**Background**
Crematoria move coffins between a reception bay, a committal room and the charging machine, often by hand trolley. Staff strain their backs, and the stations differ in height. An integrator wants a battery-driven mobile robot with a lifting table, which it will fit to each customer's rooms, stations and software.

**Goals**
- Carry 250 kg. During loading, the whole weight may act 400 mm from the table's middle, along its length.
- Bring the load's underside to any station between 800 and 1,100 mm above the floor, and cover that range within 20 s.
- Move sideways into a station and turn on the spot.
- Travel at 0.8 m/s, and cross door sills of 5 mm with the load centred.
- Work an eight-hour day, with two hours of driving, on one charge.
- Let the integrator connect a screen, and reach the wiring without taking off the table.

**Constraints**
- Pass 900 mm doorways; be no longer than 2,000 mm, to fit the lifts; weigh no more than 300 kg empty.
- 48 V supply, to suit the sites' chargers.
- Loads are lashed with 50 mm straps.
- Indoors, dry, on smooth hard floors. It works among staff and sometimes mourners, so it must be quiet and look finished.
- A gap that closes as the table moves must leave 25 mm for a finger (ISO 13854). An emergency stop must be in reach at every corner.
- 50 robots a year. This is a premium product: dependable work matters more than the lowest cost.
- The maker is a small machine builder with machining, sheet-metal, welding and assembly shops. It has suppliers for castings, forgings, plastics, rubber, extrusions, springs, gears, printed parts, electronics and finishing.

---

**1. What the loads are**

I specify a mass of 240 kg. A sum of the pieces comes nearer 265 kg, so I size the running gear for that.
- Eight wheels, load centred: (265 + 250) × 9.81 / 8 = 632 N each.
- Payload 400 mm off centre, axles at ±225 and ±675 mm: an end wheel gains 2,452 × 400 × 675 / 2,025,000 = 327 N, which makes 959 N.
- The columns stand 1,160 mm apart. The nearer one takes 2,452 × 980 / 1,160 = 2,072 N of payload, and about 2,340 N with its share of the table.

**2. Going sideways: eight mecanum wheels**

Four steered drive units would also need eight motors, and must swivel before each change of direction. Mecanum wheels change direction at once.

Four mecanum wheels would be simpler. At the ends of the base, though, each would carry 1,263 + 363 = 1,626 N. I estimate about 320 MPa in the wheel plates at 959 N, and their S500MC yields at 500 MPa. Four wheels of this size would therefore yield, at 320 × 1,626 / 959 = 543 MPa, so I use eight.

Each 152 mm wheel has 15 rollers at 45 degrees, 24 degrees apart. A roller covers about 25.6 degrees inside its chamfered edges, so the next one lands before it leaves. Two 5 mm S500MC plates with bent tabs hold the axles.

**3. Sills set the wheel torque**

To climb 5 mm, a 76 mm radius needs a lever of √(2 × 76 × 5 − 5²) = 27 mm, so 632 N asks 17 N m. The bought drive gives 28 N m rated and 66 N m peak. At 120 rpm it runs π × 0.152 × 2 = 0.95 m/s. Its output bearing is rated for 3,500 N.

**4. Keeping eight wheels on the floor**

Rigid wheels would leave some in the air at every joint. A single 90 mm arm would tilt its wheel by 3 degrees for 5 mm of rise, so each wheel hangs on two equal, parallel arms and stays upright. The motor lies between the arms and reaches through a window in the keel.

The springs are 43 N/mm, with 15 mm of travel up and 5 mm down. The centred payload takes 2,452 / 8 / 43 = 7 mm, which leaves 8 mm for a sill. At 400 mm off centre an end spring sinks 14.7 mm, just short of its bump sleeve at 15; a spring softer by its tolerance will touch it.

**5. Lifting without a scissor's pinch points**

A scissor lift would fit, but its arms close on each other along the whole deck at hand height.

One central column would take 2,452 × 0.4 = 981 N m. Over its upper guides, 144 mm apart at the upper hard stop, that is 6.8 kN on each side. At a friction of 0.15 they would drag with 2 kN. Two columns turn the offset into a different share for each screw.

A column with one moving tube is too short. With the load at 800 mm, the finger gap, collar and overtravel leave the outer tube 379 mm between deck and head. Take off 310 mm of stroke and 54 mm for nut and stop, and 15 mm of guide is left. So three tubes nest, the widest on top. The inner tube stands low between the keel plates, and no tube end sweeps through the deck opening.

**6. One motor for two stages**

Each column head carries a gear motor that turns two lead screws at 1:1. The Tr24 × 5 screw carries the load through the whole stroke. The Tr16 × 2 screw only keeps the middle tube in step, which rises 3 mm for every 5 mm of table.

At a thread friction of 0.1, 4,000 N needs 7.7 N m in the lift screw. With the second screw, gears and bearings I allow 8.4 of the motor's 9.5 N m. At 300 rpm the table moves 25 mm/s. The lead angle of 4.2 degrees is below the friction angle of 5.9, so the screw holds the load without power. Grease and shaking can bring the friction under the 0.07 that this needs, so the motor's wrap-spring brake must be shown to hold the load too.

Each stage slides on eight acetal pads, set to 0.1 mm of play by screws behind them.

**7. A keel that carries everything**

Two 12 mm aluminium plates, 270 mm apart, hold the column seats, the suspension, the battery between them and the electrics outside. They hang from four steel cross tubes, which rest on the springs. With 885 N at a spring and 134 mm to the keel bolt, a cross tube sees about 41 MPa at its bolt holes.

**8. The table as a load bed**

A 4 mm aluminium top is welded to 30 mm box tubes. Its raised pattern and both bosses are all 15 mm high, so a flat load rests on them alike. Two strap slots 110 mm long at the sides, and a shorter curved one at each corner, lie outside the band under the edge.

The lift motors' leads run between column head and table top. With a closed top, the table would have to come off to reach them, so a screwed cover lies flush over each head. Its edge runs round the boss, which stays on. The opening is 150 mm wide between the gear guards and 52 mm long at its middle, and shows the hole where the leads come up. From there they run in a channel to the cord sockets, where the 30 mm above the head is open from below. With the payload 400 mm off centre, the two long beams alone would see 2,072 × 70 / 6,000 = 24 MPa beside the opening.

**9. Power and stopping**

All drives at peak draw 8 × 25 + 2 × 12 = 224 A. The 48 V, 40 Ah battery gives 250 A for 10 s. Four stop buttons ramp the drives down; 0.6 s later a safety relay removes torque, closes the brakes and opens both contactors. A shunt regulator takes the braking energy that the battery refuses.

Coiled cords feed the lift motors. Each wheel motor's cable has a slack loop inside the keel.

The stop buttons stand on posts at the deck's corners. On the deck itself their tops would be only 352 mm above the floor, under the table's edge. On the table they would need a coiled cord of their own, as the signal cords have too few free cores. Posts of 250 mm bring them to 602 mm, where IEC 60204-1 asks at least 600 for hand controls. At the lower hard stop, 703 − 602 = 101 mm is left under the table's band; a hand needs 100 (ISO 13854).

That is the empty robot. The centred payload lets the deck down 7 mm, which leaves 595 mm. With it 400 mm off centre, the buttons at the loaded end sink 7.1 + 7.6 × 748 / 675 = 15.5 mm, to about 586 mm. Posts and lower hard stop must therefore both rise 16 mm, which keeps the 101 mm for the hand. The load surface then starts at 765 + 16 = 781 mm, still below the lowest station's 800. This leaves only 1 to 2 mm over both limits, so the tolerances of springs, frame and columns must be summed and added; 19 mm are left for them.

**10. Processes for 50 a year**

- Keel, deck, skirts, pans and pattern are laser-cut, and bent or rolled where needed, so no shape needs its own press tool. The wheel plates' tabs are the exception: each hand needs a form tool.
- Brackets, carriers, lids and heads are milled from 6061. Castings would still need most of the same bores.
- Hubs, rods, stop posts and roller cores are turned.
- The column tubes are 6063 extrusions. Their ends are milled square, because they line up the screws.
- Only the roller treads (6,000 a year) and glide pads (1,600) repay a mould.
- Bought: wheel drives, lift motors, lead screws, bearings, bushes, pins, battery, drivers, safety relay, lidars, sensors and cords.

**Building it**

1. Build each column round its lift screw; the tubes go on from below.
2. Close the keel plates on the column seats; add tray, aprons and electrics.
3. Bolt on the welded frame and the end rails.
4. Build each suspension corner on the bench and slide it in from the side. Fit the wheels.
5. Lay the harness; fit the deck with its stop posts, then skirts and floor pans.
6. Lower the battery in, strap it, and close the hatch.
7. Fit heads, gears and cords, then bolt on the table and close its two covers.
8. Home both columns, set the glides, and test the stop loop.

**Reaching it later**

- The floor pans come off from below and open the wiring. A socket in one of them serves the screen.
- The battery lifts out through the deck hatch by two handles.
- The two covers in the table top open the lift motors' leads.

**Check against the brief**

- Payload 250 kg, also 400 mm off centre: to be tested. Springs, screws and drive bearings hold by the sums above, which leave out the wheels' side thrust; drive bearings, arms and wheel plates must be worked out with it before release. Wheel plates and welded table need a proof load.
- Station heights: met; the load surface goes from 765 to 1,165 mm.
- Range within 20 s: met, 300 / 25 = 12 s.
- Sideways and on the spot: met by the wheels' layout.
- Speed: met, 0.95 m/s for 0.8 asked.
- 5 mm sills: torque and travel suffice; ride and plate stress to be tested.
- Day on one charge: to be tested. I estimate 57 W × 8 h for electronics, 72 W × 2 h for brakes and 240 W × 2 h for driving, or 1.1 of 1.9 kWh, before the drivers' idle draw.
- Screen: met by the floor pan's socket, with video and 5 V. Wiring access: met in the base, and in the column heads through the covers in the table top. Beside the leads the motor's gear leaves 11 mm for pliers, so changing a lead is to be tried on the first robot; the proof load must include the cut-outs.
- Doorway: met, 782 of 900 mm over key knob and wheel caps.
- Length: met, 1,790 of 2,000 mm.
- Mass: met at 240 kg specified, and at the 265 kg estimate, of 300 allowed; to be weighed.
- 48 V: met by battery and drives. Whether the sites' chargers suit LiFePO4 cells and the 12 A socket isn't shown; the buyer must be asked for their voltage, current and plug.
- Straps: met; the shortest slot is 78 mm long, for 50 mm straps.
- Finger gap: met by only 1 mm and only on paper, with 26 mm over the deck at the lower hard stop, as tolerances can use that up. Raising the stop by 16 mm makes it 42, if the outer tubes keep their length; to be measured on each robot.
- Stops at every corner: met on the empty robot, at 315 + 250 + 37 = 602 mm above the floor, with 101 mm for a hand under the lowest table. Missed with the payload, which lets them down to 595 mm, or 586 mm at the loaded end, where 600 is asked; posts and lower hard stop must rise 16 mm plus tolerances. Reach to be tested with the staff.
- Quiet running and a finished look: to be tested on the first robot.
- Dependable work: not shown; the wear of lift nuts, roller bushes and glide pads has to be worked out before release.
- Cost: not costed.

Trade-offs I accept, except the first two, which stay open:
- The lidars are not safety-rated and there is no bumper, so as it stands the integrator must protect people by other means. Safety-rated scanners must stop the robot through the safety relay in every direction of travel; their height and fields have to be worked out from its stopping distance, with smaller fields at a crawl to let it into a station, and they cost more.
- The wheel plates have little margin with an offset load, so sills are for centred loads, taken slowly. S355 would leave only 355 / 320 = 1.1 against yield, so they are cut from S500MC, which gives 500 / 320 = 1.6. The tabs may need a wider bend than their 5 mm, which a trial bend must show, and they need an endurance run, since each turn of the wheel loads them anew.
- The springs have no dampers. With the whole load on one boss, 460 mm off centre, an end spring would sink 15.9 mm, so it meets its bump sleeve.
- The wheel caps stand 6 mm outside the skirt.
- Each stop post hides 7 degrees from the lidar at its end.
- The glides need setting by hand.
- The pivot brackets take many set-ups.

The model below doesn't have the safety-rated scanners yet, nor the 16 mm more on stop posts and lower hard stop. Both changes hold up its release, and so do the wheel plates' trial bend and endurance run, the sums for side thrust and wear, and the proof of the lift motors' brakes.

design.py (build123d, millimetres) builds the pieces and their assembly, and ends with product, the parts list, where each made piece names the folder of its shop programs. Its other words: bodies: what moves as one, the first standing still; joins: how the copies of a body hold; joints: a tree, each at 0 in the pose drawn; stops: copies that meet at the end of a range; loops: pins that close a linkage; couples: gears, screws, belts and cables; rolls: how it runs on the floor; springs: their two ends; cables: drawn only; order: each copy with the way it comes from, and how far; show: about six seconds of the product at work; along: threaded on before the wire is fixed; carries: the load of its use; yearly: how many are made in a year; spec: the ratings, loads, sizes and flows of such a product; drives: what moves each axis; tools: tool points with their payload. Part 1 of 4:

FILE: design.py
"""Eight-wheel omnidirectional carrier with a two-column lifting table.

x runs across, y along (near end at -y), z up. The left side is the right side
turned half round, and so is the far column of the near one.
"""

import math
from functools import cache

from build123d import *


# ---------------------------------------------------------------- sizes: body
BASE_W, BASE_L, BASE_R = 730, 1700, 80
DECK_Z, DECK_T = 315, 4
FRAME_TOP = DECK_Z - DECK_T
SKIRT_Z, SKIRT_T = 172, 1.5
BULGE_TIP, BULGE_R, BULGE_BLEND, BULGE_FLANK, BULGE_ANGLE = 20, 35, 25, 2, 70  # short flats part the rolled bends
BULGE_OUT = (BULGE_R + BULGE_BLEND) * (1 - math.cos(math.radians(BULGE_ANGLE))) + BULGE_FLANK * math.sin(math.radians(BULGE_ANGLE))
NOSE_Y = BASE_L / 2 + BULGE_OUT
OPENING = (170, 156)  # in the deck, round each column
APRON_T, APRON_Z, APRON_L, APRON_GAP, APRON_SEAM = 2, FRAME_TOP - 1, 148, 3, 1  # it closes the opening from below; no finger enters its gaps
APRON_LEG_X, APRON_SCREW_Y = 130, 50
HATCH_W, HATCH_L, HATCH_GAP = 330, 470, 0.5
HATCH_NOTCH, HATCH_NOTCH_Y = (18, 30), 90  # a finger lifts the hatch here
LIGHT_Y, LIGHT_L, LIGHT_W, LIGHT_SCREW_X = 742, 520, 8, 272
STOP_X, STOP_Y = 308, 748
STOP_POST_L, STOP_POST_D, STOP_POST_BORE, STOP_POST_FOOT, STOP_POST_SCREW_R = 250, 40, 34, (54, 12), 22  # the lowest table leaves 100 mm for a hand over the buttons
LIDAR_Y, LIDAR_D, LIDAR_H, LIDAR_SCREW_R, LIDAR_PLUG_HOLE = 846, 80, 52, 27, 18
AERIALS = [(285, 590), (290, 640)]
SPEAKER_D, SPEAKER_SCREW_R = 130, 74
SONAR_Y, SONAR_Z, NOSE_SONAR_Z = 556, 236, 244
KEY_SWITCH_AT, CHARGE_AT, DISPLAY_AT = (600, 262), (45, 195), (425, 230)  # y and z on the right side
DISPLAY_L, DISPLAY_H = 120, 64
PANEL_HOLE = 22.5  # IEC 60947-5-1, for 22 mm buttons

# ---------------------------------------------------------------- sizes: frame and keel
AXLES = (-675, -225, 225, 675)
TUBE, TUBE_WALL, TUBE_R, CROSS_W = 30, 4, 4, 40  # box tubes of frame and table
FRAME_Z = FRAME_TOP - TUBE
RAIL_X = BASE_W / 2 - SKIRT_T - TUBE / 2
RAIL_L = BASE_L - 2 * BASE_R
CROSS_L = 2 * RAIL_X - TUBE
END_RAIL_Y, END_RAIL_L = 785, 620
DECK_SCREW_YS, DECK_SCREW_X = (-750, -450, -150, 150, 450, 750), 110
SKIRT_SCREW_YS = (80, 440, 465, 680)
SKIRT_STOP, SKIRT_STOP_X, SKIRT_STOP_SCREW, SKIRT_STOP_GAP = (80, 20, 12), 120, 25, 1
SKIRT_STOP_Y = BASE_L / 2 - SKIRT_T - SKIRT_STOP_GAP - SKIRT_STOP[1] / 2
KEEL_IN, KEEL_T, KEEL_L, KEEL_Z = 135, 12, 1490, 37
KEEL_OUT, KEEL_X = KEEL_IN + KEEL_T, KEEL_IN + KEEL_T / 2
HORN_Y, HORN_H = 805, 35  # the keel reaches out under the end rails
CABLE_WINDOW, CABLE_WINDOW_Z = (50, 56), 209
TRAY_T, TRAY_W, TRAY_SCREW_YS = 2, 300, (-725, -450, -150, 150, 450, 725)
VENT_D, VENT_PITCH, VENT_COLUMNS, VENT_ZS = 7, 18, 8, (56, 72, 88, 104)
PAN_T, PAN_Z, PAN_GAP, PAN_LIP, PAN_SLOT = 2, 179, 1, 24, 44
PAN_LIPS = ((-490, -290), (-160, 160), (290, 490))
PAN_SCREW_YS, PAN_SCREW_Z = (-470, -310, -140, 140, 310, 470), PAN_Z - 14
PAN_FLANGE_YS, PAN_FLANGE_H = (400, 760), 18  # turned up behind the skirt
PAN_FLANGE_SCREW_YS, PAN_FLANGE_SCREW_Z = SKIRT_SCREW_YS[1:], PAN_Z + 10
HANGER_X, HANGER_L = 70, FRAME_Z - PAN_Z - PAN_T  # the pans' noses hang from the end rails
SERVICE_AT = (335, -60)  # socket for the screen's lead, in the floor pan

# ---------------------------------------------------------------- sizes: wheels
WHEEL_R, WHEEL_X = 76, 338
ROLLERS, ROLLER_ANGLE, ROLLER_D, ROLLER_L, ROLLER_EDGE = 15, 45, 19.5, 45, 1.2
ROLLER_ORBIT = WHEEL_R - ROLLER_D / 2
PLATE_T, PLATE_GAP, PLATE_BEND_R = 5, 43, 5
TAB_GAP, TAB_W, TAB_FOOT = 47, 9, 12
FINGER_SLIT, FINGER_KNEE_R, GULLET_R = 2, 6, 3.5
AXLE_D, AXLE_L, ROLLER_FLOAT = 5, TAB_GAP + 2 * PLATE_T, 0.6
ROLLER_BUSH = (AXLE_D, 6, 9.5, 10, 0.5)  # flanged plain bearing 5 x 6 x 10: bore, seat, its length, flange, its thickness
CORE_D, CORE_L = 10, TAB_GAP - ROLLER_FLOAT - 2 * ROLLER_BUSH[4]
CORE_GROOVE_D, CORE_GROOVE_W, CORE_GROOVE_Z, CORE_LEAD_IN = 9, 3, 15, 0.3
HUB_D, HUB_SPIGOT, HUB_NECK, HUB_NOSE = 68, 44, 10.5, PLATE_T + 0.5
HUB_BOLTS, HUB_BOLT_R = 5, 28
CAP_D, CAP_T, CAP_SPIGOT = 42, 6, 4

# ---------------------------------------------------------------- sizes: suspension and wheel drive
PIVOT_X, ARM_L, PIVOT_ZS = 158, 90, (53, 106)
DROOP, BUMP = 5, 15  # wheel travel; the payload takes 7 of the bump
ARM_T, ARM_H, ARM_WEB, ARM_DROP, ARM_BEND_R, ARM_IN = 5, 20, 60, 21, 5, 105
PIVOT_D, PIVOT_PILOT, PIVOT_PROUD = 8, 8, 8  # half of a pivot's shoulder is sunk in its fork
BUSH_D = 10
ARM_BUSH = (PIVOT_D, BUSH_D, ARM_T, 15, 1)  # flanged plain bearing 8 x 10 x 6
FORK_W, FORK_IN, FORK_R, FORK_BELOW = 102, 66, 10, 34
BRACKET_T, BRACKET_ABOVE, WINDOW_ABOVE = 20, 68, 52
BRACKET_HOLES, BRACKET_PINS = [(-42, 3.5), (42, 3.5), (-20, 60), (20, 60)], [(-42, 50), (42, 50)]
FLANGE_X, CARRIER_WEB, CARRIER_DEPTH, CARRIER_ABOVE, CARRIER_R = 292, 12, 54, 53, 4
DRIVE_SIDE, DRIVE_PILOT, DRIVE_BOLT_R, DRIVE_L = 60, 50, 35, 200  # 60 mm gearbox face
SHAFT_D, SHAFT_L, SHAFT_KEY = 30, 50, (8, 7, 40)  # DIN 6885 A key
SHAFT_FROM = WHEEL_X - PLATE_GAP / 2 - HUB_NECK - FLANGE_X
DRIVE_PLUG = (-183, 43)  # along and above the axle
SPRING_X, SPRING_D, SPRING_WIRE, SPRING_COILS, SPRING_SAG = 275, 35, 5.5, 8.5, 6  # 43 N/mm
SPRING_SEAT, SPRING_SEAT_BACK, SPRING_SEAT_FLOOR = (50, CROSS_W, 40), 30, 6
SPRING_SEAT_POCKET, SPRING_SEAT_SLOT, SPRING_SEAT_END, SPRING_SEAT_SCREWS = 25, 12, -2, [(-22, -9), (-22, 9)]
SPRING_Z = WHEEL_R + CARRIER_ABOVE
SPRING_L = FRAME_Z - SPRING_SEAT[2] - SPRING_Z
SLEEVE_D, SLEEVE_BORE, SLEEVE_L = 20, 9.7, 20  # it grips the rod
ROD_D, ROD_NECK, ROD_SHOULDER, ROD_L = 20, 10, SPRING_L - BUMP - SLEEVE_L, SPRING_L + SPRING_SEAT_FLOOR + DROOP
ROD_STUD, ROD_STUD_L, ROD_RELIEF_D, ROD_RELIEF_W, ROD_THREAD, ROD_TOMMY = 10, 17, 7.7, 3, 13, 6

# ---------------------------------------------------------------- sizes: columns
TABLE_Z, TABLE_LOW, TABLE_HIGH = 878, 750, 1150
OVERTRAVEL = 5  # from each limit switch to its hard stop
FINGER_GAP = 26  # between the deck and the outer collar at the lower hard stop; ISO 13854 asks 25
TABLE_OUT, STROKE = TABLE_Z - TABLE_LOW + OVERTRAVEL, TABLE_HIGH - TABLE_LOW + 2 * OVERTRAVEL
LIFT_SCREW_D, LIFT_LEAD, STAGE_SCREW_D, STAGE_LEAD = 24, 5, 16, 2  # ISO 2902 Tr24x5 and Tr16x2
UPPER_SHARE = STAGE_LEAD / LIFT_LEAD  # both screws turn together: the table rises by the one's lead, and leaves the middle tube by the other's
UPPER_OUT, UPPER_STROKE = (travel * UPPER_SHARE for travel in (TABLE_OUT, STROKE))
LOWER_OUT, LOWER_STROKE = TABLE_OUT - UPPER_OUT, STROKE - UPPER_STROKE
COLUMN_Y = 580
OUTER, MIDDLE, INNER = (150, 140, 8), (134, 124, 11), (118, 108, 14)  # across, along, corner
COLUMN_WALL, COLUMN_CORNER, PORT_INSET, PORT_PIN = 4, 8, 4.5, 5
RIB_W, RIB_DEPTH, RIB_INSET = 3, 0.8, 12
# Each stage slides on eight pads. Two set screws behind each take up the tubes' tolerance and the pads' wear;
# they are set to SLIDE_PLAY at the tightest place of the stroke, with the column standing
PAD_L, PAD_H, PAD_T, BACKING_T, SLIDE_PLAY = 76, 20, 2, 1.5, 0.1
PAD_PEG, PAD_PEG_X, PAD_PEG_DEPTH = 5, 12, 4
PAD_LIFT = (OUTER[0] - MIDDLE[0]) / 2 - COLUMN_WALL - BACKING_T - PAD_T - SLIDE_PLAY  # the backing stands off its seat by this, on tubes of true size
MOUTH_ADJUSTER, MOUTH_ADJUSTER_X = (6, 5, 3), 22  # thread, length and key; through the wall at a tube's mouth
TOP_ADJUSTER, TOP_ADJUSTER_X, TOP_ADJUSTER_THREAD = (8, 8, 4), 30, 10  # in lid and bridge, socket outward
KEY_WAY, SERVICE_Z = 5, 1080  # holes in the next tube lead the key to the bridge's adjusters with the table lowest, and to the lid's at this height
SEAT_Z, SEAT_T, SEAT_L, SEAT_SCREW_YS, SEAT_PIN_YS = 43, 15, 120, (-24, 0, 24), (-48, 48)
COLLAR_T, COLLAR_GAP, COLLAR_CLEAR = 6, 1, 2
LID_T, LID_GAP, BRIDGE_T = 20, 18, 20  # the gap is that between lid and bridge in the closed column
TOP_T, HEAD_T, HEAD_BACK, HEAD_FRONT = 4, 20, 110, 200
# The lift drive is inside the column
GEAR_MODULE, GEAR_TEETH, GEAR_W, GEAR_BACKLASH, GEAR_BOSS, GEAR_NECK = 2, 27, 12, 0.16, 24, 10
GEAR_SHIM = (18, 12, 1.2)  # DIN 988
LIFT_MOTOR_AT, LIFT_SCREW_TOOTH, STAGE_SCREW_TOOTH = (22, -4), 15, 10  # each screw stands opposite that tooth of the motor's gear
LIFT_MOTOR_D, LIFT_MOTOR_L, LIFT_PILOT, LIFT_BOLT_R, LIFT_LEAD_Y = 52, 190, 32, 20, 32
JOURNAL_D, JOURNAL_SHOULDER, JOURNAL_KEY = 12, 17, (4, 4, 18)  # DIN 6885 A key
BEARING_D, BEARING_W = 32, 15.9  # double-row angular contact bearing 3201
RETAINER_T, RETAINER_Y = 2, 22
LIFT_NUT, STAGE_NUT = (32, 44, 22.5), (24, 30, 19)  # body, whole length, screws from the axis
NUT_SHOULDER, NUT_SHOULDER_L, NUT_HOLE, NUT_FLOAT = 6, 12, 7.5, 0.2  # each nut floats on two shoulder screws, and so finds its screw
NUT_FLANGE = NUT_SHOULDER_L - NUT_FLOAT
STOP_COLLAR_D, STOP_COLLAR_L, STOP_COLLAR_NECK, STOP_COLLAR_BORE = 32, 10, 4, 12.2
BEAM_Z = TABLE_Z - TOP_T - TUBE
HEAD_Z = BEAM_Z - HEAD_T
LID_Z = HEAD_Z - TABLE_OUT - STOP_COLLAR_L - LIFT_NUT[1] - LID_T
BRIDGE_Z = LID_Z + LID_T + LID_GAP + LOWER_OUT
OUTER_Z, INNER_Z = DECK_Z + FINGER_GAP + COLLAR_T + TABLE_OUT, SEAT_Z + SEAT_T
MIDDLE_Z = INNER_Z + COLLAR_CLEAR + COLLAR_T + LOWER_OUT
HEAD_BOLT_X, HEAD_BOLT_Y = 55, 90
CORD_XS, CORD_Y, CORD_COIL, CORD_D, CORD_TURNS, CORD_END = (0, -38), 180, 32, 7, 20, 36

# ---------------------------------------------------------------- sizes: table
TABLE_W, TABLE_L, TABLE_R = 680, 1790, 110
BAND_W, BAND_L, BAND_R, BAND_H, BAND_T, BAND_SEAM = 580, 1680, 70, 38, 3, 1
BAND_SCREW_XS, BAND_SCREW_YS, BAND_SCREW_Z = (11, 190), (-600, -210, 210, 600), 853
BEAM_X, BEAM_L = BAND_W / 2 - BAND_T - TUBE / 2, 1530
RUNG_L, TABLE_END_L = 2 * BEAM_X - TUBE, 430
TABLE_END_Y = BAND_L / 2 - BAND_T - TUBE / 2
TIE_X, TIE_L = 120, TABLE_END_Y - COLUMN_Y - HEAD_BOLT_Y - TUBE
GUARD_X, GUARD_L = (OUTER[0] + TUBE) / 2, 2 * HEAD_BOLT_Y - TUBE
SLOT_W, SLOT_L, SLOT_X, CORNER_SLOT_R, CORNER_SLOT_ANGLE = 14, 110, 312, 84, 44  # for the load straps
LOBE_Y, STRIPE_R, STRIPE_PITCH, STRIPE_W, STRIPE_T, STRIPE_GAP = 460, 240, 55, 22, 15, 20
STRIPE_RADII = (STRIPE_R - STRIPE_PITCH, STRIPE_R, STRIPE_R + STRIPE_PITCH)
CROSSING = math.degrees(math.asin(STRIPE_R / LOBE_Y))  # of the straight runs against the long axis
BRANCH_STOP, BAR_FROM, BAR_TO = 135, -230, 310
ARC_R, ARC_MIDDLE, ARC_SPAN = STRIPE_R + 2 * STRIPE_PITCH, 21, 34
STRIPE_SCREW_ANGLE, STRIPE_SCREW_RUN, ARC_SCREW_ANGLE, BAR_SCREWS = 12, 150, 7, (-150, 250)
BOSS_D, BOSS_H, BOSS_FOOT_D, BOSS_COVE_R, BOSS_COVE_Z, BOSS_EYE = 172, STRIPE_T, 168, 4, 7, 30  # the load lies on bosses and stripes alike
BOSS_SCREWS = [(-50, 0), (50, 0)]
COVER_W, COVER_YS, COVER_GAP, COVER_SCREW_YS = 194, (-18, 70), 0.5, (-8, 58)  # over the lift motors' leads; y from the column's middle

# ---------------------------------------------------------------- sizes: electrics
BATTERY, BATTERY_FOOT_D, BATTERY_FOOT_AT = (250, 340, 200), 20, (100, 140)
HANDLE_Y, HANDLE_W, HANDLE_H, HANDLE_D = 85, 112, 48, 10  # the room for a hand, and the bar
STRAP_W, STRAP_T, STRAP_LEG_X, STRAP_END_X = 30, 3, 126, 152
BUFFER_D, BUFFER_T, BUFFER_SQUEEZE, BUFFER_X = 20, 3, 0.5, 90
UNIT, UNIT_SCREW, UNIT_Z, UNIT_FOOT = (160, 96), (70, 40), 230, 3  # all boxes share one hole pattern
UNIT_YS, SWITCHGEAR_YS = (-545, -360, 0, 360, 545), (-105, -35, 35, 105, -160)
UNIT_DEPTH, PLUG_H = 34, 8
DRIVER_PORTS = {"motor-": (-45, -22), "motor+": (45, -22), "power": (0, 0), "can-": (-45, 22), "can+": (45, 22), "safe-": (-45, 0), "safe+": (45, 0)}
CONVERTER_PORTS = {"in": (-45, -22), "board": (-45, 22), "safety": (0, 22)}
LIFT_PORTS = {"power": (-45, -22), "can": (-45, 22), "safe": (-45, 0), "near power": (0, -22), "near hall": (0, 22), "far power": (45, -22), "far hall": (45, 22)}
COMPUTER_PORTS = {"board": (48, 0), "near lidar": (48, 30), "far lidar": (-48, 30), "aerial 1": (-16, 30), "aerial 2": (16, 30),
                  "can": (48, -30), "speaker": (0, 0), "battery": (-48, 0), "service": (16, -30), "sonar": (-48, -30)}
SAFETY_PORTS = {"supply": (45, -22), "board": (45, 22), "safe": (45, 0), "stop out": (-45, -22), "stop back": (0, -22), "key": (0, 22)}
FUSE_PORTS = {"in": (0, 22), "small": (0, 0), "out": (0, -22)}
CONTACTOR_PORTS = {"in": (0, 22), "coil": (0, 0), "out": (0, -22), "in tap": (-18, 22), "out tap": (-18, -22)}
RESISTOR_PORTS, SHUNT_PORTS = {"in": (0, 22), "out": (0, -22)}, {"bus": (40, 22)}
BUS_PORTS = {"-": (0, 24), "+": (0, 0), "switched": (0, -24), **{f"out {k + 1}": (28 + 20 * (k // 4), 24 - 16 * (k % 4)) for k in range(8)}}
BATTERY_POLES = {"+": (80, -40), "-": (80, 40), "bms": (0, 140), "data": (-80, 48)}
BOARD_T, SPACER_H = 1.6, 10
BOARD_PORTS = {"supply": (48, 34), "computer": (16, 34), "safety": (-10, 34), "coil 1": (-54, 34), "coil 2": (-32, 34),
               "near light": (-48, -34), "far light": (-16, -34), "sonar": (16, -34), "stop out": (35, -34), "stop in": (53, -34), "pilot": (70, -20)}

# ---------------------------------------------------------------- sizes: service keyboard and screen
KEYBOARD, KEYBOARD_AT = (124, 430, 14), (110, 65)
SCREEN_L, SCREEN_H, SCREEN_T, SCREEN_LEAN, SCREEN_AT = 325, 168, 9, 21, (350, 48)

# ---------------------------------------------------------------- metric fasteners
PITCH = {4: 0.7, 5: 0.8, 6: 1, 8: 1.25, 10: 1.5, 12: 1.75, 16: 1.5}
CLEAR = {4: 4.5, 5: 5.5, 6: 6.6, 8: 9}
CAP_HEAD = {4: (7, 4, 3), 5: (8.5, 5, 4), 6: (10, 6, 5), 8: (13, 8, 6)}  # across, high, key
BUTTON_HEAD = {4: (7.6, 2.2, 2.5), 5: (9.5, 2.75, 3), 6: (10.5, 3.3, 4)}
SUNK_HEAD = {4: (8.96, 2.48, 2.5), 8: (17.92, 4.96, 5)}
WIDE_WASHER = (20, 5.3, 1.5)
CLINCH_HOLE, CLINCH_NUT = 5.4, (0.9, 7.9, 2)  # M4: the shank's length, the body and its height
SMALL_PIN, LARGE_PIN, PIN_FIT = (4, 12), (6, 16), 0.02  # ISO 2338; each is pressed into one piece and slips into the other
PIN_ROOM = 0.5  # beyond a pin's end in a blind hole
# The second pin of a pair is a diamond pin, so that the two go in with their holes' distance 0.1 off
DIAMOND_UNDER, DIAMOND_LAND, DIAMOND_ANGLE, DIAMOND_RUN_OUT = 0.03, 0.25, 30, 1  # its head under size, a land's share of the diameter, its flats
RUN_OUT = 3  # pitches of drilled hole under a blind thread
LEAD_IN = 0.5
UP, DOWN, RIGHT, LEFT, FAR, NEAR = (0, 0, 1), (0, 0, -1), (1, 0, 0), (-1, 0, 0), (0, 1, 0), (0, -1, 0)
ON_BASE, UNDER_TOP = (Align.CENTER, Align.CENTER, Align.MIN), (Align.CENTER, Align.CENTER, Align.MAX)


def sin(angle):
    return math.sin(math.radians(angle))


def cos(angle):
    return math.cos(math.radians(angle))


def tan(angle):
    return math.tan(math.radians(angle))


def facing(way, points):
    """Places at the points, with z along the way out of the material."""
    return [Plane(origin=point, z_dir=way).location for point in points]


def level(points, z):
    return [(x, y, z) for x, y in points]


def ups(points, z):
    return facing(UP, level(points, z))


def downs(points, z):
    return facing(DOWN, level(points, z))


def four(x, y):
    return [(-x, -y), (x, -y), (x, y), (-x, y)]


def ring(radius, count, start=0):
    return [(radius * cos(start + k * 360 / count), radius * sin(start + k * 360 / count)) for k in range(count)]


def spots(place, points):
    """Where the points of a place lie in the plan."""
    return [tuple((place * Pos(point)).position)[:2] for point in points]


def every(*levels):
    """Each place of the first list, with each of the next in it."""
    places = [Location()]
    for inner in levels:
        places = [a * b for a in places for b in (inner if isinstance(inner, list) else [inner])]
    return places


def drilled(places, diameter, depth):
    with Locations(*places):
        Hole(diameter / 2, depth)


def tapped(places, size, depth):
    """Blind threads, with the tap drill's run-out and point."""
    core, deep = (size - PITCH[size]) / 2, depth + RUN_OUT * PITCH[size]
    with Locations(*places):
        Hole(size / 2, depth)
        Hole(core, deep)
        with Locations((0, 0, -deep)):
            Cone(0, core, core / tan(59), align=UNDER_TOP, mode=Mode.SUBTRACT)


def blind(places, diameter, depth):
    """Holes that end in the drill's point."""
    with Locations(*places):
        Hole(diameter / 2, depth)
        with Locations((0, 0, -depth)):
            Cone(0, diameter / 2, diameter / 2 / tan(59), align=UNDER_TOP, mode=Mode.SUBTRACT)


def pin_hole(pin, pressed, inside=None):
    """Diameter and depth of a blind reamed hole for a pin, which lies half inside; between two such holes it cannot work its way out."""
    return pin[0] + (-PIN_FIT if pressed else PIN_FIT), (inside or pin[1] / 2) + PIN_ROOM


def countersunk(places, size, depth):
    with Locations(*places):
        CounterSinkHole(CLEAR[size] / 2, SUNK_HEAD[size][0] / 2, depth, 90)


def turned(*outline):
    """A half section (radius, z), to be revolved about z."""
    with BuildSketch(Plane.XZ) as section:
        Polygon(*outline, align=None)
    return section.sketch


# ---------------------------------------------------------------- hole patterns, in the pieces' own coordinates
DECK_SCREWS = [(side * RAIL_X, y) for side in (1, -1) for y in DECK_SCREW_YS] + four(DECK_SCREW_X, END_RAIL_Y) + four(DECK_SCREW_X, AXLES[-1])
HATCH_SCREWS = four(DECK_SCREW_X, AXLES[2])
SKIRT_STOP_SCREWS = [(x + side * SKIRT_STOP_SCREW, y) for x, y in four(SKIRT_STOP_X, SKIRT_STOP_Y) for side in (-1, 1)]
LIGHT_SCREWS = four(LIGHT_SCREW_X, LIGHT_Y)
LIDAR_SCREWS = ring(LIDAR_SCREW_R, 3, 90)
STOP_POST_SCREWS = ring(STOP_POST_SCREW_R, 4, 45)
DECK_POST_SCREWS = [(x + a, y + b) for x, y in four(STOP_X, STOP_Y) for a, b in STOP_POST_SCREWS]
COVER_SCREWS = [(x, y) for x in (-GUARD_X, GUARD_X) for y in COVER_SCREW_YS]
SPEAKER_SCREWS = ring(SPEAKER_SCREW_R, 3, 90)
DECK_SOCKETS = [(end * x, end * (CORD_Y - COLUMN_Y)) for end in (1, -1) for x in CORD_XS]
KEEL_BOLT_YS = (-END_RAIL_Y, *AXLES, END_RAIL_Y)
KEEL_BRACKET_TAPS = [(y + a, WHEEL_R + b) for y in AXLES for a, b in BRACKET_HOLES]
KEEL_UNIT_TAPS = [(y + a, UNIT_Z + b) for y in UNIT_YS for a, b in four(*UNIT_SCREW)] + [(y, UNIT_Z + side * UNIT_SCREW[1]) for y in SWITCHGEAR_YS for side in (-1, 1)]
KEEL_PAN_TAPS = [(y, PAN_SCREW_Z) for y in PAN_SCREW_YS]
KEEL_SEAT_HOLES, KEEL_SEAT_PINS = ([(end * COLUMN_Y + y, SEAT_Z + SEAT_T / 2) for end in (-1, 1) for y in ys] for ys in (SEAT_SCREW_YS, SEAT_PIN_YS))
KEEL_BRACKET_PINS = [(y + a, WHEEL_R + b) for y in AXLES for a, b in BRACKET_PINS]
BATTERY_FEET, HANGERS = four(*BATTERY_FOOT_AT), four(HANGER_X, END_RAIL_Y)
TRAY_SCREWS = [(side * KEEL_X, y) for side in (1, -1) for y in TRAY_SCREW_YS]
VENTS = [((k - (VENT_COLUMNS - 1) / 2) * VENT_PITCH, z) for z in VENT_ZS for k in range(VENT_COLUMNS)]
DRIVE_BOLTS = ring(DRIVE_BOLT_R, 4, 45)
HUB_SCREWS, HUB_PIN = ring(HUB_BOLT_R, HUB_BOLTS, 180), (HUB_BOLT_R, 0)
MOTOR_AXIS = Pos(LIFT_MOTOR_AT)
LIFT_AXIS, STAGE_AXIS = (MOTOR_AXIS * Rot(0, 0, tooth * 360 / GEAR_TEETH) * Pos(GEAR_MODULE * GEAR_TEETH, 0) for tooth in (LIFT_SCREW_TOOTH, STAGE_SCREW_TOOTH))
LIFT_SCREW_AT, STAGE_SCREW_AT = (spots(axis, [(0, 0)])[0] for axis in (LIFT_AXIS, STAGE_AXIS))
LIFT_BOLTS, (LIFT_LEAD_AT,) = spots(MOTOR_AXIS, ring(LIFT_BOLT_R, 4, 45)), spots(MOTOR_AXIS, [(0, LIFT_LEAD_Y)])
LIFT_NUT_SCREWS, STAGE_NUT_SCREWS = spots(LIFT_AXIS, ring(LIFT_NUT[2], 2, 90)), spots(STAGE_AXIS, ring(STAGE_NUT[2], 2, 90))
RETAINER_SCREWS = [at for axis in (LIFT_AXIS, STAGE_AXIS) for at in spots(axis, ring(RETAINER_Y, 2, 90))]
HEAD_BOLTS = four(HEAD_BOLT_X, HEAD_BOLT_Y)
HEAD_SOCKETS = [(x, CORD_Y) for x in CORD_XS]


def ports(size):
    """The screw holes in a column tube's corners."""
    across, along, corner = size
    return four(across / 2 - corner / 2 - PORT_INSET, along / 2 - corner / 2 - PORT_INSET)


def port_pins(size):
    """The dowels beside two opposite ones."""
    x, y = ports(size)[2]
    return [(side * (x + PORT_PIN), side * (y - PORT_PIN)) for side in (1, -1)]


def pad_seats(size, z, inside=False):
    """The middles of a column's four flats, with z toward the gap between the tubes and x level."""
    across, along = (side / 2 - inside * COLUMN_WALL for side in size[:2])
    return [Rot(0, 0, 90 * k) * Pos((across, along)[k % 2], 0, z) * Plane.YZ.location * Rot(180 * inside, 0, 0) for k in range(4)]


def pad_holes(size, z, x):
    """Two holes in each flat, x from its middle."""
    return every(pad_seats(size, z), [Pos(-x, 0, 0), Pos(x, 0, 0)])


def pivots(z):
    """Both ends of the upper and lower pivot, on a fork whose z points outboard."""
    return [place for height in PIVOT_ZS for side in (1, -1) for place in facing((side, 0, 0), [(side * FORK_W / 2, height - WHEEL_R, z)])]


BRACKET_PIVOT, CARRIER_PIVOT = PIVOT_X - KEEL_OUT, PIVOT_X + ARM_L - FLANGE_X


def on_lobe(radius, angle, side=-1):
    """A point of the near lobe, by its angle from the table's end."""
    return Vector(side * radius * sin(angle), -LOBE_Y - radius * cos(angle))


def on_run(radius, run, side=-1):
    """A point of the straight that leaves the near lobe."""
    return on_lobe(radius, 90 + CROSSING, side) + Vector(-side * sin(CROSSING), cos(CROSSING)) * run


def lobe_screws(radius, side):
    return [(p.X, p.Y) for p in (on_lobe(radius, STRIPE_SCREW_ANGLE, side), on_run(radius, STRIPE_SCREW_RUN, side))]


def stripe_screws(radius):
    return lobe_screws(radius, -1) + [(-x, -y) for x, y in lobe_screws(2 * STRIPE_R - radius, -1)]


ARC_SCREWS = [(side * ARC_R * sin(ARC_SCREW_ANGLE), -ARC_R * cos(ARC_SCREW_ANGLE)) for side in (-1, 1)]
ENDS = [Location(), Rot(0, 0, 180)]
BOSSES = every(ENDS, Pos(0, -LOBE_Y))
ARCS = every(BOSSES, [Rot(0, 0, -ARC_MIDDLE), Rot(0, 0, ARC_MIDDLE)])
BARS = every(ENDS, Rot(0, 0, -CROSSING) * Pos(2 * STRIPE_PITCH, 0))
TOP_SCREWS = [(place.position.X, place.position.Y) for place in [
    *every(ENDS, [Pos(point) for radius in STRIPE_RADII for side in (-1, 1) for point in lobe_screws(radius, side)]),
    *every(ARCS, [Pos(point) for point in ARC_SCREWS]), *every(BARS, [Pos(0, y) for y in BAR_SCREWS]), *every(BOSSES, [Pos(point) for point in BOSS_SCREWS])]]


# ================================================================ body
def plan(inset=0):
    """The base seen from above: rounded corners, and a bulge for the lidar at each end."""
    tip = BULGE_TIP / 2 + BULGE_R * tan(BULGE_ANGLE / 2) - inset * tan(BULGE_ANGLE / 2)
    root = tip + BULGE_OUT / tan(BULGE_ANGLE)
    x, y, nose = BASE_W / 2 - inset, BASE_L / 2 - inset, NOSE_Y - inset
    far = [(x, y), (root, y), (tip, nose), (-tip, nose), (-root, y), (-x, y)]
    with BuildSketch() as outline:
        Polygon(*far, *[(-a, -b) for a, b in far], align=None)
        for place, radius in ((x, BASE_R - inset), (tip, BULGE_R - inset), (root, BULGE_BLEND + inset)):
            fillet([v for v in outline.vertices() if abs(abs(v.X) - place) < 1e-4], radius)
    return outline.sketch


@cache
def make_deck():
    with BuildPart() as deck:
        with BuildSketch():
            add(plan())
            Rectangle(HATCH_W + 2 * HATCH_GAP, HATCH_L + 2 * HATCH_GAP, mode=Mode.SUBTRACT)
            with GridLocations(1, 2 * COLUMN_Y, 1, 2):
                RectangleRounded(*OPENING, 3, mode=Mode.SUBTRACT)
            with GridLocations(1, 2 * LIGHT_Y, 1, 2):
                SlotOverall(LIGHT_L + 0.6, LIGHT_W + 0.6, mode=Mode.SUBTRACT)
        extrude(amount=DECK_T)
        drilled(four(STOP_X, STOP_Y), PANEL_HOLE, DECK_T)  # the stop buttons' cables
        drilled(DECK_POST_SCREWS, CLEAR[4], DECK_T)
        drilled(AERIALS, CLEAR[6], DECK_T)
        drilled(DECK_SOCKETS, 16, DECK_T)  # M16 x 1.5
        drilled([(0, -LIDAR_Y), (0, LIDAR_Y)], LIDAR_PLUG_HOLE, DECK_T)  # the lidar's plug
        drilled(every(ENDS, Pos(0, -LIDAR_Y), [Pos(point) for point in LIDAR_SCREWS]), CLEAR[4], DECK_T)
        drilled(LIGHT_SCREWS, 4, DECK_T)  # M4
        countersunk(level(DECK_SCREWS + SKIRT_STOP_SCREWS, DECK_T), 4, DECK_T)
    return deck.part


@cache
def make_hatch():
    with BuildPart() as hatch:
        with BuildSketch():
            RectangleRounded(HATCH_W, HATCH_L, 2)
            Circle(SPEAKER_D / 2 + HATCH_GAP, mode=Mode.SUBTRACT)
            with Locations((HATCH_W / 2, HATCH_NOTCH_Y)):
                RectangleRounded(2 * HATCH_NOTCH[0], HATCH_NOTCH[1], 8, mode=Mode.SUBTRACT)
        extrude(amount=DECK_T)
        countersunk(level(HATCH_SCREWS + SPEAKER_SCREWS, DECK_T), 4, DECK_T)
    return hatch.part


SKIRT_SCREW_Z = FRAME_TOP - TUBE / 2
SONAR_HOLE = 12.4
SKIRT_SCREWS = [(y, SKIRT_SCREW_Z) for y in SKIRT_SCREW_YS]
FLANGE_SCREWS = [(y, PAN_FLANGE_SCREW_Z) for y in PAN_FLANGE_SCREW_YS]
SKIRT_HOLES = [(side, *at, CLEAR[4]) for side in (1, -1) for at in SKIRT_SCREWS + FLANGE_SCREWS] + [(side, SONAR_Y, SONAR_Z, SONAR_HOLE) for side in (1, -1)]
FAR_SKIRT_HOLES = [(1, *KEY_SWITCH_AT, PANEL_HOLE), (1, *CHARGE_AT, SONAR_HOLE)]
DISPLAY_WINDOW = (DISPLAY_L - 7.6, DISPLAY_H - 7.6)


def skirt(holes, window):
    """Half the skirt, from the middle of one side round an end to the other; holes are (side, y, z, diameter)."""
    with BuildPart() as half:
        with BuildSketch(Plane.XY.offset(SKIRT_Z)):
            add(plan())
            add(plan(SKIRT_T), mode=Mode.SUBTRACT)
            Rectangle(2 * BASE_W, BASE_L, align=(Align.CENTER, Align.MIN), mode=Mode.INTERSECT)
        extrude(amount=FRAME_TOP - SKIRT_Z)
        drilled(facing(FAR, [(0, NOSE_Y, NOSE_SONAR_Z)]), SONAR_HOLE, 2 * SKIRT_T)
        for side, y, z, diameter in holes:
            drilled(facing(RIGHT, [(side * BASE_W / 2, y, z)]), diameter, 2 * SKIRT_T)
        if window:
            with Locations((BASE_W / 2, *DISPLAY_AT)):
                Box(4 * SKIRT_T, *DISPLAY_WINDOW, mode=Mode.SUBTRACT)
    return half.part


@cache
def make_near_skirt():
    return skirt(SKIRT_HOLES, window=False)


@cache
def make_far_skirt():
    return skirt(SKIRT_HOLES + FAR_SKIRT_HOLES, window=True)


SKIRT_STOP_TAPS = [(-SKIRT_STOP_SCREW, 0), (SKIRT_STOP_SCREW, 0)]


@cache
def make_skirt_stop():
    """Hangs under the deck and backs the skirt's end against a knock."""
    with BuildPart() as stop:
        Box(*SKIRT_STOP, align=UNDER_TOP)
        drilled(SKIRT_STOP_TAPS, 4, SKIRT_STOP[2])
    return stop.part


STOP_POST_THREAD = 7


@cache
def make_stop_post():
    """Brings a stop button up to the hand. The button's nut goes in from below, and its cables run down inside."""
    bore, rim, (foot, high), hole = STOP_POST_BORE / 2, STOP_POST_D / 2, STOP_POST_FOOT, PANEL_HOLE / 2
    with BuildPart() as post:
        revolve(turned((bore, 0), (foot / 2, 0), (foot / 2, high), (rim, high), (rim, STOP_POST_L - LEAD_IN), (rim - LEAD_IN, STOP_POST_L),
                       (hole, STOP_POST_L), (hole, STOP_POST_L - DECK_T), (bore, STOP_POST_L - DECK_T)), Axis.Z)
        tapped(downs(STOP_POST_SCREWS, 0), 4, STOP_POST_THREAD)
    return post.part


# ================================================================ frame and keel
def box_tube(width, length):
    """A stock box tube along x, standing on z = 0."""
    with BuildPart() as tube:
        with BuildSketch(Plane.YZ), Locations((0, TUBE / 2)):
            RectangleRounded(width, TUBE, TUBE_R)
            Rectangle(width - 2 * TUBE_WALL, TUBE - 2 * TUBE_WALL, mode=Mode.SUBTRACT)
        extrude(amount=length / 2, both=True)
    return tube.part


def pair(x, z):
    return [(-x, 0, z), (x, 0, z)]


# Holes through one wall of a tube: (places, diameter, tapped)
RAIL_HOLES = [(facing(UP, pair(KEEL_X, TUBE)), 13, False), (facing(DOWN, pair(KEEL_X, 0)), CLEAR[6], False), (facing(UP, pair(DECK_SCREW_X, TUBE)), 4, True)]
CROSS_SEAT_HOLES = [(side * (SPRING_X + x), y) for side in (1, -1) for x, y in SPRING_SEAT_SCREWS]
CROSS_HOLES = RAIL_HOLES + [(ups(CROSS_SEAT_HOLES, TUBE), 10, False), (downs(CROSS_SEAT_HOLES, 0), CLEAR[5], False)]
END_RAIL_HOLES = RAIL_HOLES + [(facing(DOWN, pair(HANGER_X, 0)), 5, True)]
SIDE_RAIL_HOLES = [(facing(UP, [(y, 0, TUBE) for y in DECK_SCREW_YS]), 4, True),
                   (facing(NEAR, [(end * y, -TUBE / 2, TUBE / 2) for end in (1, -1) for y in SKIRT_SCREW_YS]), 4, True)]
BEAM_HOLES = [(facing(NEAR, [(y, -TUBE / 2, BAND_SCREW_Z - BEAM_Z) for y in BAND_SCREW_YS]), 4, True)]
TABLE_END_HOLES = [(facing(NEAR, [(side * x, -TUBE / 2, BAND_SCREW_Z - BEAM_Z) for side in (1, -1) for x in BAND_SCREW_XS]), 4, True)]
RIVET_NUT_D = 11
RUNG_HOLES = [(facing(DOWN, pair(HEAD_BOLT_X, 0)), RIVET_NUT_D, False)]


def drilled_tube(width, length, holes):
    with BuildPart() as tube:
        add(box_tube(width, length))
        for places, diameter, _ in holes:
            drilled(places, diameter, TUBE_WALL)
    return tube.part


@cache
def make_cross_tube():
    return drilled_tube(CROSS_W, CROSS_L, CROSS_HOLES)


@cache
def make_side_rail():
    return drilled_tube(TUBE, RAIL_L, SIDE_RAIL_HOLES)


@cache
def make_end_rail():
    return drilled_tube(TUBE, END_RAIL_L, END_RAIL_HOLES)


KEEL_TOP_TAPS = facing(FAR, [(y, FRAME_Z, KEEL_T / 2) for y in KEEL_BOLT_YS])
KEEL_STRAP_TAP = facing(FAR, [(0, FRAME_Z, KEEL_T / 2)])
KEEL_APRON_TAPS = facing(FAR, [(end * COLUMN_Y + side * APRON_SCREW_Y, FRAME_Z, KEEL_T / 2) for end in (-1, 1) for side in (-1, 1)])
KEEL_FOOT_TAPS = facing(NEAR, [(y, KEEL_Z, KEEL_T / 2) for y in TRAY_SCREW_YS])
KEEL_PIN_HOLES = downs(KEEL_SEAT_PINS, 0) + ups(KEEL_BRACKET_PINS, KEEL_T)  # the seats lie inside, the brackets outside
EDGE_THREAD = 15


@cache
def make_keel_plate():
    """Lies flat: its x is the robot's y, its y the height."""
    end = [(KEEL_L / 2, KEEL_Z), (KEEL_L / 2, FRAME_Z - HORN_H - (HORN_Y - KEEL_L / 2)), (HORN_Y, FRAME_Z - HORN_H), (HORN_Y, FRAME_Z)]
    with BuildPart() as plate:
        with BuildSketch():
            Polygon(*end, *[(-y, z) for y, z in reversed(end)], align=None)
            with Locations([(y, WHEEL_R + WINDOW_ABOVE) for y in AXLES]):
                RectangleRounded(FORK_IN, 2 * WHEEL_R, FORK_R, align=(Align.CENTER, Align.MAX), mode=Mode.SUBTRACT)
            with Locations([(y, CABLE_WINDOW_Z) for y in AXLES]):
                RectangleRounded(*CABLE_WINDOW, FORK_R, mode=Mode.SUBTRACT)
        extrude(amount=KEEL_T)
        drilled(KEEL_BRACKET_TAPS + KEEL_PAN_TAPS, 5, KEEL_T)
        drilled(KEEL_UNIT_TAPS, 4, KEEL_T)
        drilled(KEEL_SEAT_HOLES, CLEAR[6], KEEL_T)
        blind(KEEL_PIN_HOLES, *pin_hole(LARGE_PIN, False))
        tapped(KEEL_TOP_TAPS + KEEL_STRAP_TAP, 6, EDGE_THREAD)
        tapped(KEEL_FOOT_TAPS + KEEL_APRON_TAPS, 5, EDGE_THREAD)
    return plate.part


TRAY_END_W, TRAY_RELIEF, TRAY_FOOT_HOLE = 2 * KEEL_IN - 1, 3, BATTERY_FOOT_D + 1


@cache
def make_belly_tray():
    """Closes the keel below; its ends stand up between the keel plates and let the cooling air through."""
    end, top = KEEL_L / 2, PAN_Z - KEEL_Z + TRAY_T
    with BuildPart() as tray:
        with BuildSketch(Plane.YZ):
            with BuildLine():
                FilletPolyline((-end, top), (-end, 0), (end, 0), (end, top), radius=2 * TRAY_T)
                FilletPolyline((TRAY_T - end, top), (TRAY_T - end, TRAY_T), (end - TRAY_T, TRAY_T), (end - TRAY_T, top), radius=TRAY_T)
                Line((-end, top), (TRAY_T - end, top))
                Line((end, top), (end - TRAY_T, top))
            make_face()
        extrude(amount=TRAY_END_W / 2, both=True)
        Box(TRAY_W, KEEL_L - 4 * TRAY_T - 2 * TRAY_RELIEF, TRAY_T, align=ON_BASE)
        drilled(TRAY_SCREWS, CLEAR[5], TRAY_T)
        drilled(BATTERY_FEET, TRAY_FOOT_HOLE, TRAY_T)
        drilled(facing(FAR, [(x, y, z - KEEL_Z + TRAY_T) for x, z in VENTS for y in (-end, end)]), VENT_D, 2 * TRAY_T)
    return tray.part


PAN_RELIEF, PAN_SIDE = 3, BASE_W / 2 - SKIRT_T
PAN_FLANGES = [sorted(end * y for y in PAN_FLANGE_YS) for end in (-1, 1)]
PAN_CLINCHES = [(end * y, z) for end in (1, -1) for y, z in FLANGE_SCREWS]


def pan_outline():
    """The flat of the floor pan, without its lips and flanges."""
    with BuildSketch() as outline:
        add(plan(SKIRT_T + PAN_GAP))
        with Locations((PAN_GAP / 2, 0)):
            Rectangle(BASE_W, 2 * BASE_L, align=(Align.MIN, Align.CENTER), mode=Mode.INTERSECT)
        Rectangle(2 * (KEEL_OUT + 2 * PAN_T + PAN_RELIEF), KEEL_L + 2 * PAN_GAP, mode=Mode.SUBTRACT)
        for start, stop in PAN_FLANGES:
            with Locations((PAN_SIDE, (start + stop) / 2)):
                Rectangle(2 * (2 * PAN_T + PAN_RELIEF), stop - start + 2 * PAN_RELIEF, mode=Mode.SUBTRACT)
        with Locations([(SPRING_X / 2, y) for y in AXLES]):
            SlotCenterToCenter(SPRING_X, PAN_SLOT, mode=Mode.SUBTRACT)
        with Locations(SERVICE_AT):
            Circle(SONAR_HOLE / 2, mode=Mode.SUBTRACT)
        with Locations(HANGERS):
            Circle(CLEAR[5] / 2, mode=Mode.SUBTRACT)
    return outline.sketch


def pan_edge(x, inward, rise, start, stop):
    """A bent edge whose outer face lies at x; rise is its height over the pan's far face, up or down."""
    outer, inner = (0, PAN_T) if rise > 0 else (PAN_T, 0)
    edge, back = x + inward * (2 * PAN_T + PAN_RELIEF), x + inward * PAN_T
    with BuildSketch(Plane.XZ.offset(-stop)) as section:
        with BuildLine():
            FilletPolyline((edge, outer), (x, outer), (x, outer + rise), radius=2 * PAN_T)
            FilletPolyline((edge, inner), (back, inner), (back, outer + rise), radius=PAN_T)
            Line((edge, 0), (edge, PAN_T))
            Line((x, outer + rise), (back, outer + rise))
        make_face()
    extrude(section.sketch, amount=stop - start, dir=NEAR)


@cache
def make_floor_pan():
    """Screwed to keel, skirt and hangers; it comes off from below, and opens its side's wiring."""
    with BuildPart() as pan:
        extrude(pan_outline(), amount=PAN_T)
        for start, stop in PAN_LIPS:
            pan_edge(KEEL_OUT, 1, -PAN_LIP, start, stop)
        for start, stop in PAN_FLANGES:
            pan_edge(PAN_SIDE, -1, PAN_FLANGE_H, start, stop)
        drilled(facing(RIGHT, [(KEEL_OUT, y, z - PAN_Z) for y, z in KEEL_PAN_TAPS]), CLEAR[5], 2 * PAN_T)
        drilled(facing(RIGHT, [(PAN_SIDE, y, z - PAN_Z) for y, z in PAN_CLINCHES]), CLINCH_HOLE, 2 * PAN_T)
    return pan.part


STRAP_DROP = FRAME_Z - KEEL_Z - BATTERY[2] - BUFFER_T + BUFFER_SQUEEZE


def hat_section(leg, end, drop, thick):
    """Bent sheet whose brims lie on z = 0 and whose middle hangs drop lower; leg is the outside of its legs."""
    with BuildSketch(Plane.XZ) as section:
        half = [(leg, -drop), (leg, 0), (end, 0), (end, thick), (leg - thick, thick), (leg - thick, thick - drop)]
        Polygon(*half, *[(-x, z) for x, z in reversed(half)], align=None)
        for corners, radius in (((half[0], half[4]), 2 * thick), ((half[1], half[5]), thick)):
            fillet([v for v in section.vertices() if any(math.dist((abs(v.X), v.Y), corner) < 1e-4 for corner in corners)], radius)
    return section.sketch


@cache
def make_battery_strap():
    """Lies across the keel's top edges and presses the battery's feet into the tray."""
    with BuildPart() as strap:
        extrude(hat_section(STRAP_LEG_X, STRAP_END_X, STRAP_DROP, STRAP_T), amount=STRAP_W / 2, both=True)
        drilled(pair(KEEL_X, 0), CLEAR[6], STRAP_T)
    return strap.part


APRON_RISE = APRON_Z - APRON_T - FRAME_Z


@cache
def make_column_apron():
    """Half the white plate in a deck opening. It stands on the keel's top edges; here it lies on its back, with its feet on z = 0."""
    with BuildPart() as apron:
        extrude(hat_section(APRON_LEG_X, STRAP_END_X, APRON_RISE, APRON_T).moved(Pos(0, APRON_SEAM / 2)), amount=(APRON_L - APRON_SEAM) / 2, dir=FAR)
        extrude(octagon(MIDDLE, APRON_GAP), amount=-APRON_RISE, mode=Mode.SUBTRACT)
        drilled([(side * KEEL_X, APRON_SCREW_Y) for side in (-1, 1)], CLEAR[5], APRON_T)
    return apron.part


# ================================================================ suspension
def fork_window(top):
    """The room for the drive between a fork's cheeks; it is open below."""
    with BuildSketch() as window:
        with Locations((0, top)):
            RectangleRounded(FORK_IN, top + FORK_BELOW + 2 * FORK_R, FORK_R, align=(Align.CENTER, Align.MAX))
    return window.sketch


def fork_outline(top):
    with BuildSketch() as outline:
        with Locations((0, top)):
            RectangleRounded(FORK_W, top + FORK_BELOW, CARRIER_R, align=(Align.CENTER, Align.MAX))
    return outline.sketch


PIVOT_THREAD = PIVOT_PILOT + 18

def pivot_seats(z):
    """Each pivot's shoulder sits in a bored seat, which takes its bending; the thread behind only holds it in."""
    tapped(pivots(z), 6, PIVOT_THREAD)
    with Locations(*pivots(z)):
        CounterSinkHole(PIVOT_D / 2, PIVOT_D / 2 + LEAD_IN, PIVOT_PILOT, 90)


@cache
def make_pivot_bracket():
    with BuildPart() as bracket:
        extrude(fork_outline(BRACKET_ABOVE), amount=BRACKET_T)
        extrude(fork_window(WINDOW_ABOVE), amount=BRACKET_T, mode=Mode.SUBTRACT)
        drilled(BRACKET_HOLES, CLEAR[5], BRACKET_T)
        blind(downs(BRACKET_PINS, 0), *pin_hole(LARGE_PIN, True))
        pivot_seats(BRACKET_PIVOT)
    return bracket.part


CARRIER_SINK, CARRIER_SINK_D = 5.5, 10
CARRIER_ROD_TAP = facing(FAR, [(0, CARRIER_ABOVE, SPRING_X - FLANGE_X)])


@cache
def make_wheel_carrier():
    """Its origin is the middle of the gearbox face; z points outboard, y up."""
    with BuildPart() as carrier:
        extrude(fork_outline(CARRIER_ABOVE), amount=CARRIER_WEB)
        extrude(fork_outline(CARRIER_ABOVE), amount=-CARRIER_DEPTH)
        extrude(fork_window(FORK_IN / 2), amount=-CARRIER_DEPTH, mode=Mode.SUBTRACT)
        with Locations(facing(DOWN, [(0, 0, 0)])):
            CounterSinkHole(DRIVE_PILOT / 2, DRIVE_PILOT / 2 + LEAD_IN, CARRIER_WEB, 90)
        with Locations(level(DRIVE_BOLTS, CARRIER_WEB)):
            CounterBoreHole(CLEAR[5] / 2, CARRIER_SINK_D / 2, CARRIER_SINK, CARRIER_WEB)
        pivot_seats(CARRIER_PIVOT)
        drilled(CARRIER_ROD_TAP, ROD_STUD, CARRIER_ABOVE - FORK_IN / 2)
    return carrier.part


ARM_BUSHES = [place for x in (0, ARM_L) for side in (1, -1) for place in facing((0, side, 0), [(x, side * (ARM_IN / 2 + ARM_T), 0)])]


@cache
def make_suspension_arm():
    """Two links and the web that ties them round the motor; the origin is the inboard pivot."""
    inside, outside, cheek = ARM_IN / 2, ARM_IN / 2 + ARM_T, -ARM_H / 2
    with BuildPart() as arm:
        with BuildSketch(Plane.YZ.offset(ARM_L / 2)):
            with BuildLine():
                FilletPolyline((-outside, cheek), (-outside, -ARM_DROP), (outside, -ARM_DROP), (outside, cheek), radius=ARM_BEND_R + ARM_T)
                FilletPolyline((-inside, cheek), (-inside, ARM_T - ARM_DROP), (inside, ARM_T - ARM_DROP), (inside, cheek), radius=ARM_BEND_R)
                Line((-outside, cheek), (-inside, cheek))
                Line((outside, cheek), (inside, cheek))
            make_face()
        extrude(amount=ARM_WEB / 2, both=True)
        with BuildSketch(Plane.XZ.offset(inside), Plane.XZ.offset(-outside)), Locations((ARM_L / 2, 0)):
            SlotCenterToCenter(ARM_L, ARM_H)
        extrude(amount=ARM_T)
        drilled(ARM_BUSHES, BUSH_D, ARM_T)
    return arm.part


def plain_tube(outside, bore, length):
    with BuildPart() as tube:
        with BuildSketch():
            Circle(outside / 2)
            Circle(bore / 2, mode=Mode.SUBTRACT)
        extrude(amount=length)
    return tube.part


@cache
def make_spring():
    return plain_tube(SPRING_D, SPRING_D - 2 * SPRING_WIRE, SPRING_L)


def seat_slot(width):
    with BuildSketch() as slot:
        with Locations((SPRING_SEAT_END + SPRING_D / 2, 0)):
            SlotCenterToCenter(SPRING_D, width)
    return slot.sketch


SPRING_SEAT_THREAD = 14


@cache
def make_spring_seat():
    """Hangs under the cross tube. Spring and bump sleeve bear on its floor from below, the rod's washer from above; the rod enters from outboard."""
    high = SPRING_SEAT[2]
    with BuildPart() as seat:
        with Locations((-SPRING_SEAT_BACK, 0)):
            Box(*SPRING_SEAT, align=(Align.MIN, Align.CENTER, Align.MIN))
        extrude(Plane.XY.offset(SPRING_SEAT_FLOOR) * seat_slot(SPRING_SEAT_POCKET), amount=high, mode=Mode.SUBTRACT)
        extrude(seat_slot(SPRING_SEAT_SLOT), amount=high, mode=Mode.SUBTRACT)
        tapped(ups(SPRING_SEAT_SCREWS, high), 5, SPRING_SEAT_THREAD)
    return seat.part


ROD_TOMMY_HOLE = facing(RIGHT, [(ROD_D / 2, 0, ROD_SHOULDER / 2)])


@cache
def make_spring_rod():
    """Stands on the carrier and guides the spring; its shoulder carries the bump sleeve, and the washer on its top ends the wheel's droop."""
    rod, neck, stud, relief = ROD_D / 2, ROD_NECK / 2, ROD_STUD / 2, ROD_RELIEF_D / 2
    with BuildPart() as piece:
        revolve(turned((0, -ROD_STUD_L), (stud - 1, -ROD_STUD_L), (stud, 1 - ROD_STUD_L), (stud, -ROD_RELIEF_W), (relief, -ROD_RELIEF_W), (relief, 0),
                       (rod - LEAD_IN, 0), (rod, LEAD_IN), (rod, ROD_SHOULDER - LEAD_IN), (rod - LEAD_IN, ROD_SHOULDER), (neck, ROD_SHOULDER),
                       (neck, ROD_L - LEAD_IN), (neck - LEAD_IN, ROD_L), (0, ROD_L)), Axis.Z)
        tapped([(0, 0, ROD_L)], 5, ROD_THREAD)
        drilled(ROD_TOMMY_HOLE, ROD_TOMMY, ROD_D)
    return piece.part


@cache
def make_bump_sleeve():
    """Polyurethane of 95 Shore A, about 550 N/mm."""
    return plain_tube(SLEEVE_D, SLEEVE_BORE, SLEEVE_L)


# ================================================================ mecanum wheel
# A tab stands square to its roller. Seen along the roller's radius it leaves the plate at TAB_ROOT.
TAB_SLOPE = (PLATE_GAP / 2 - TAB_GAP / 2 * cos(ROLLER_ANGLE)) / sin(ROLLER_ANGLE)
TAB_L = TAB_SLOPE - PLATE_BEND_R * tan(ROLLER_ANGLE / 2)
TAB_ROOT = TAB_GAP / 2 * sin(ROLLER_ANGLE) - TAB_SLOPE * cos(ROLLER_ANGLE) - PLATE_BEND_R * tan(ROLLER_ANGLE / 2)
TAB_OUTER = ROLLER_ORBIT + TAB_W / 2
TAB_ZONE = math.radians(ROLLER_ANGLE) * (PLATE_BEND_R + 0.38 * PLATE_T)  # the flat length of its bend
TAB_FACE = Location((0, TAB_ROOT, -PLATE_BEND_R), (-ROLLER_ANGLE, 0, 0)) * Pos(0, 0, PLATE_BEND_R)
TAB_EYES = [Rot(0, 0, k * 360 / ROLLERS) * TAB_FACE * Pos(ROLLER_ORBIT, TAB_L, PLATE_T) for k in range(ROLLERS)]


def wheel_disc():
    """The flat of a wheel plate: a broad finger for each tab. From a round gullet, its back clears the blank of the tab behind it,
    and then runs along that tab's axle, so that a socket reaches the nut."""
    step, root = 360 / ROLLERS, Vector(TAB_OUTER - TAB_FOOT, TAB_ROOT)
    gullet, eye, room = root - Vector(GULLET_R, 0), Vector(ROLLER_ORBIT, TAB_ROOT + TAB_ZONE + TAB_L), TAB_W / 2 + FINGER_SLIT
    lean = math.degrees(math.atan2((eye - gullet).X, (eye - gullet).Y) - math.asin((room - GULLET_R) / (eye - gullet).length))
    foot, tip = gullet + Vector(-cos(lean), sin(lean)) * GULLET_R, Vector(TAB_OUTER, TAB_ROOT).rotate(Axis.Z, step)
    knee = Vector(tip.X, foot.Y + (tip.X - foot.X) / tan(lean))
    knees = [knee.rotate(Axis.Z, k * step) for k in range(ROLLERS)]
    with BuildSketch() as disc:
        with BuildLine():
            for k in range(ROLLERS):
                turn = lambda corner: corner.rotate(Axis.Z, k * step)
                floor = CenterArc(turn(gullet), GULLET_R, k * step, -180 - lean)
                Polyline(floor @ 1, knees[k], turn(tip), turn(root.rotate(Axis.Z, step)))
        make_face()
        fillet([v for v in disc.vertices() if any((Vector(v) - corner).length < 1e-4 for corner in knees)], FINGER_KNEE_R)
        Circle(HUB_SPIGOT / 2 + 0.1, mode=Mode.SUBTRACT)
        with Locations(HUB_SCREWS):
            Circle(CLEAR[4] / 2, mode=Mode.SUBTRACT)
    return disc.sketch


def tab_outline():
    """A tab beyond its bend: round about the axle, and wider toward its foot."""
    foot, reach = (TAB_OUTER - TAB_FOOT, 0), TAB_FOOT - TAB_W / 2
    lean = math.degrees(math.atan2(reach, TAB_L) - math.asin(TAB_W / 2 / math.hypot(reach, TAB_L)))
    with BuildSketch() as outline:
        with BuildLine():
            eye = CenterArc((ROLLER_ORBIT, TAB_L), TAB_W / 2, 0, 180 - lean)
            Polyline(eye @ 1, foot, (TAB_OUTER, 0), eye @ 0)
        make_face()
    return outline.sketch
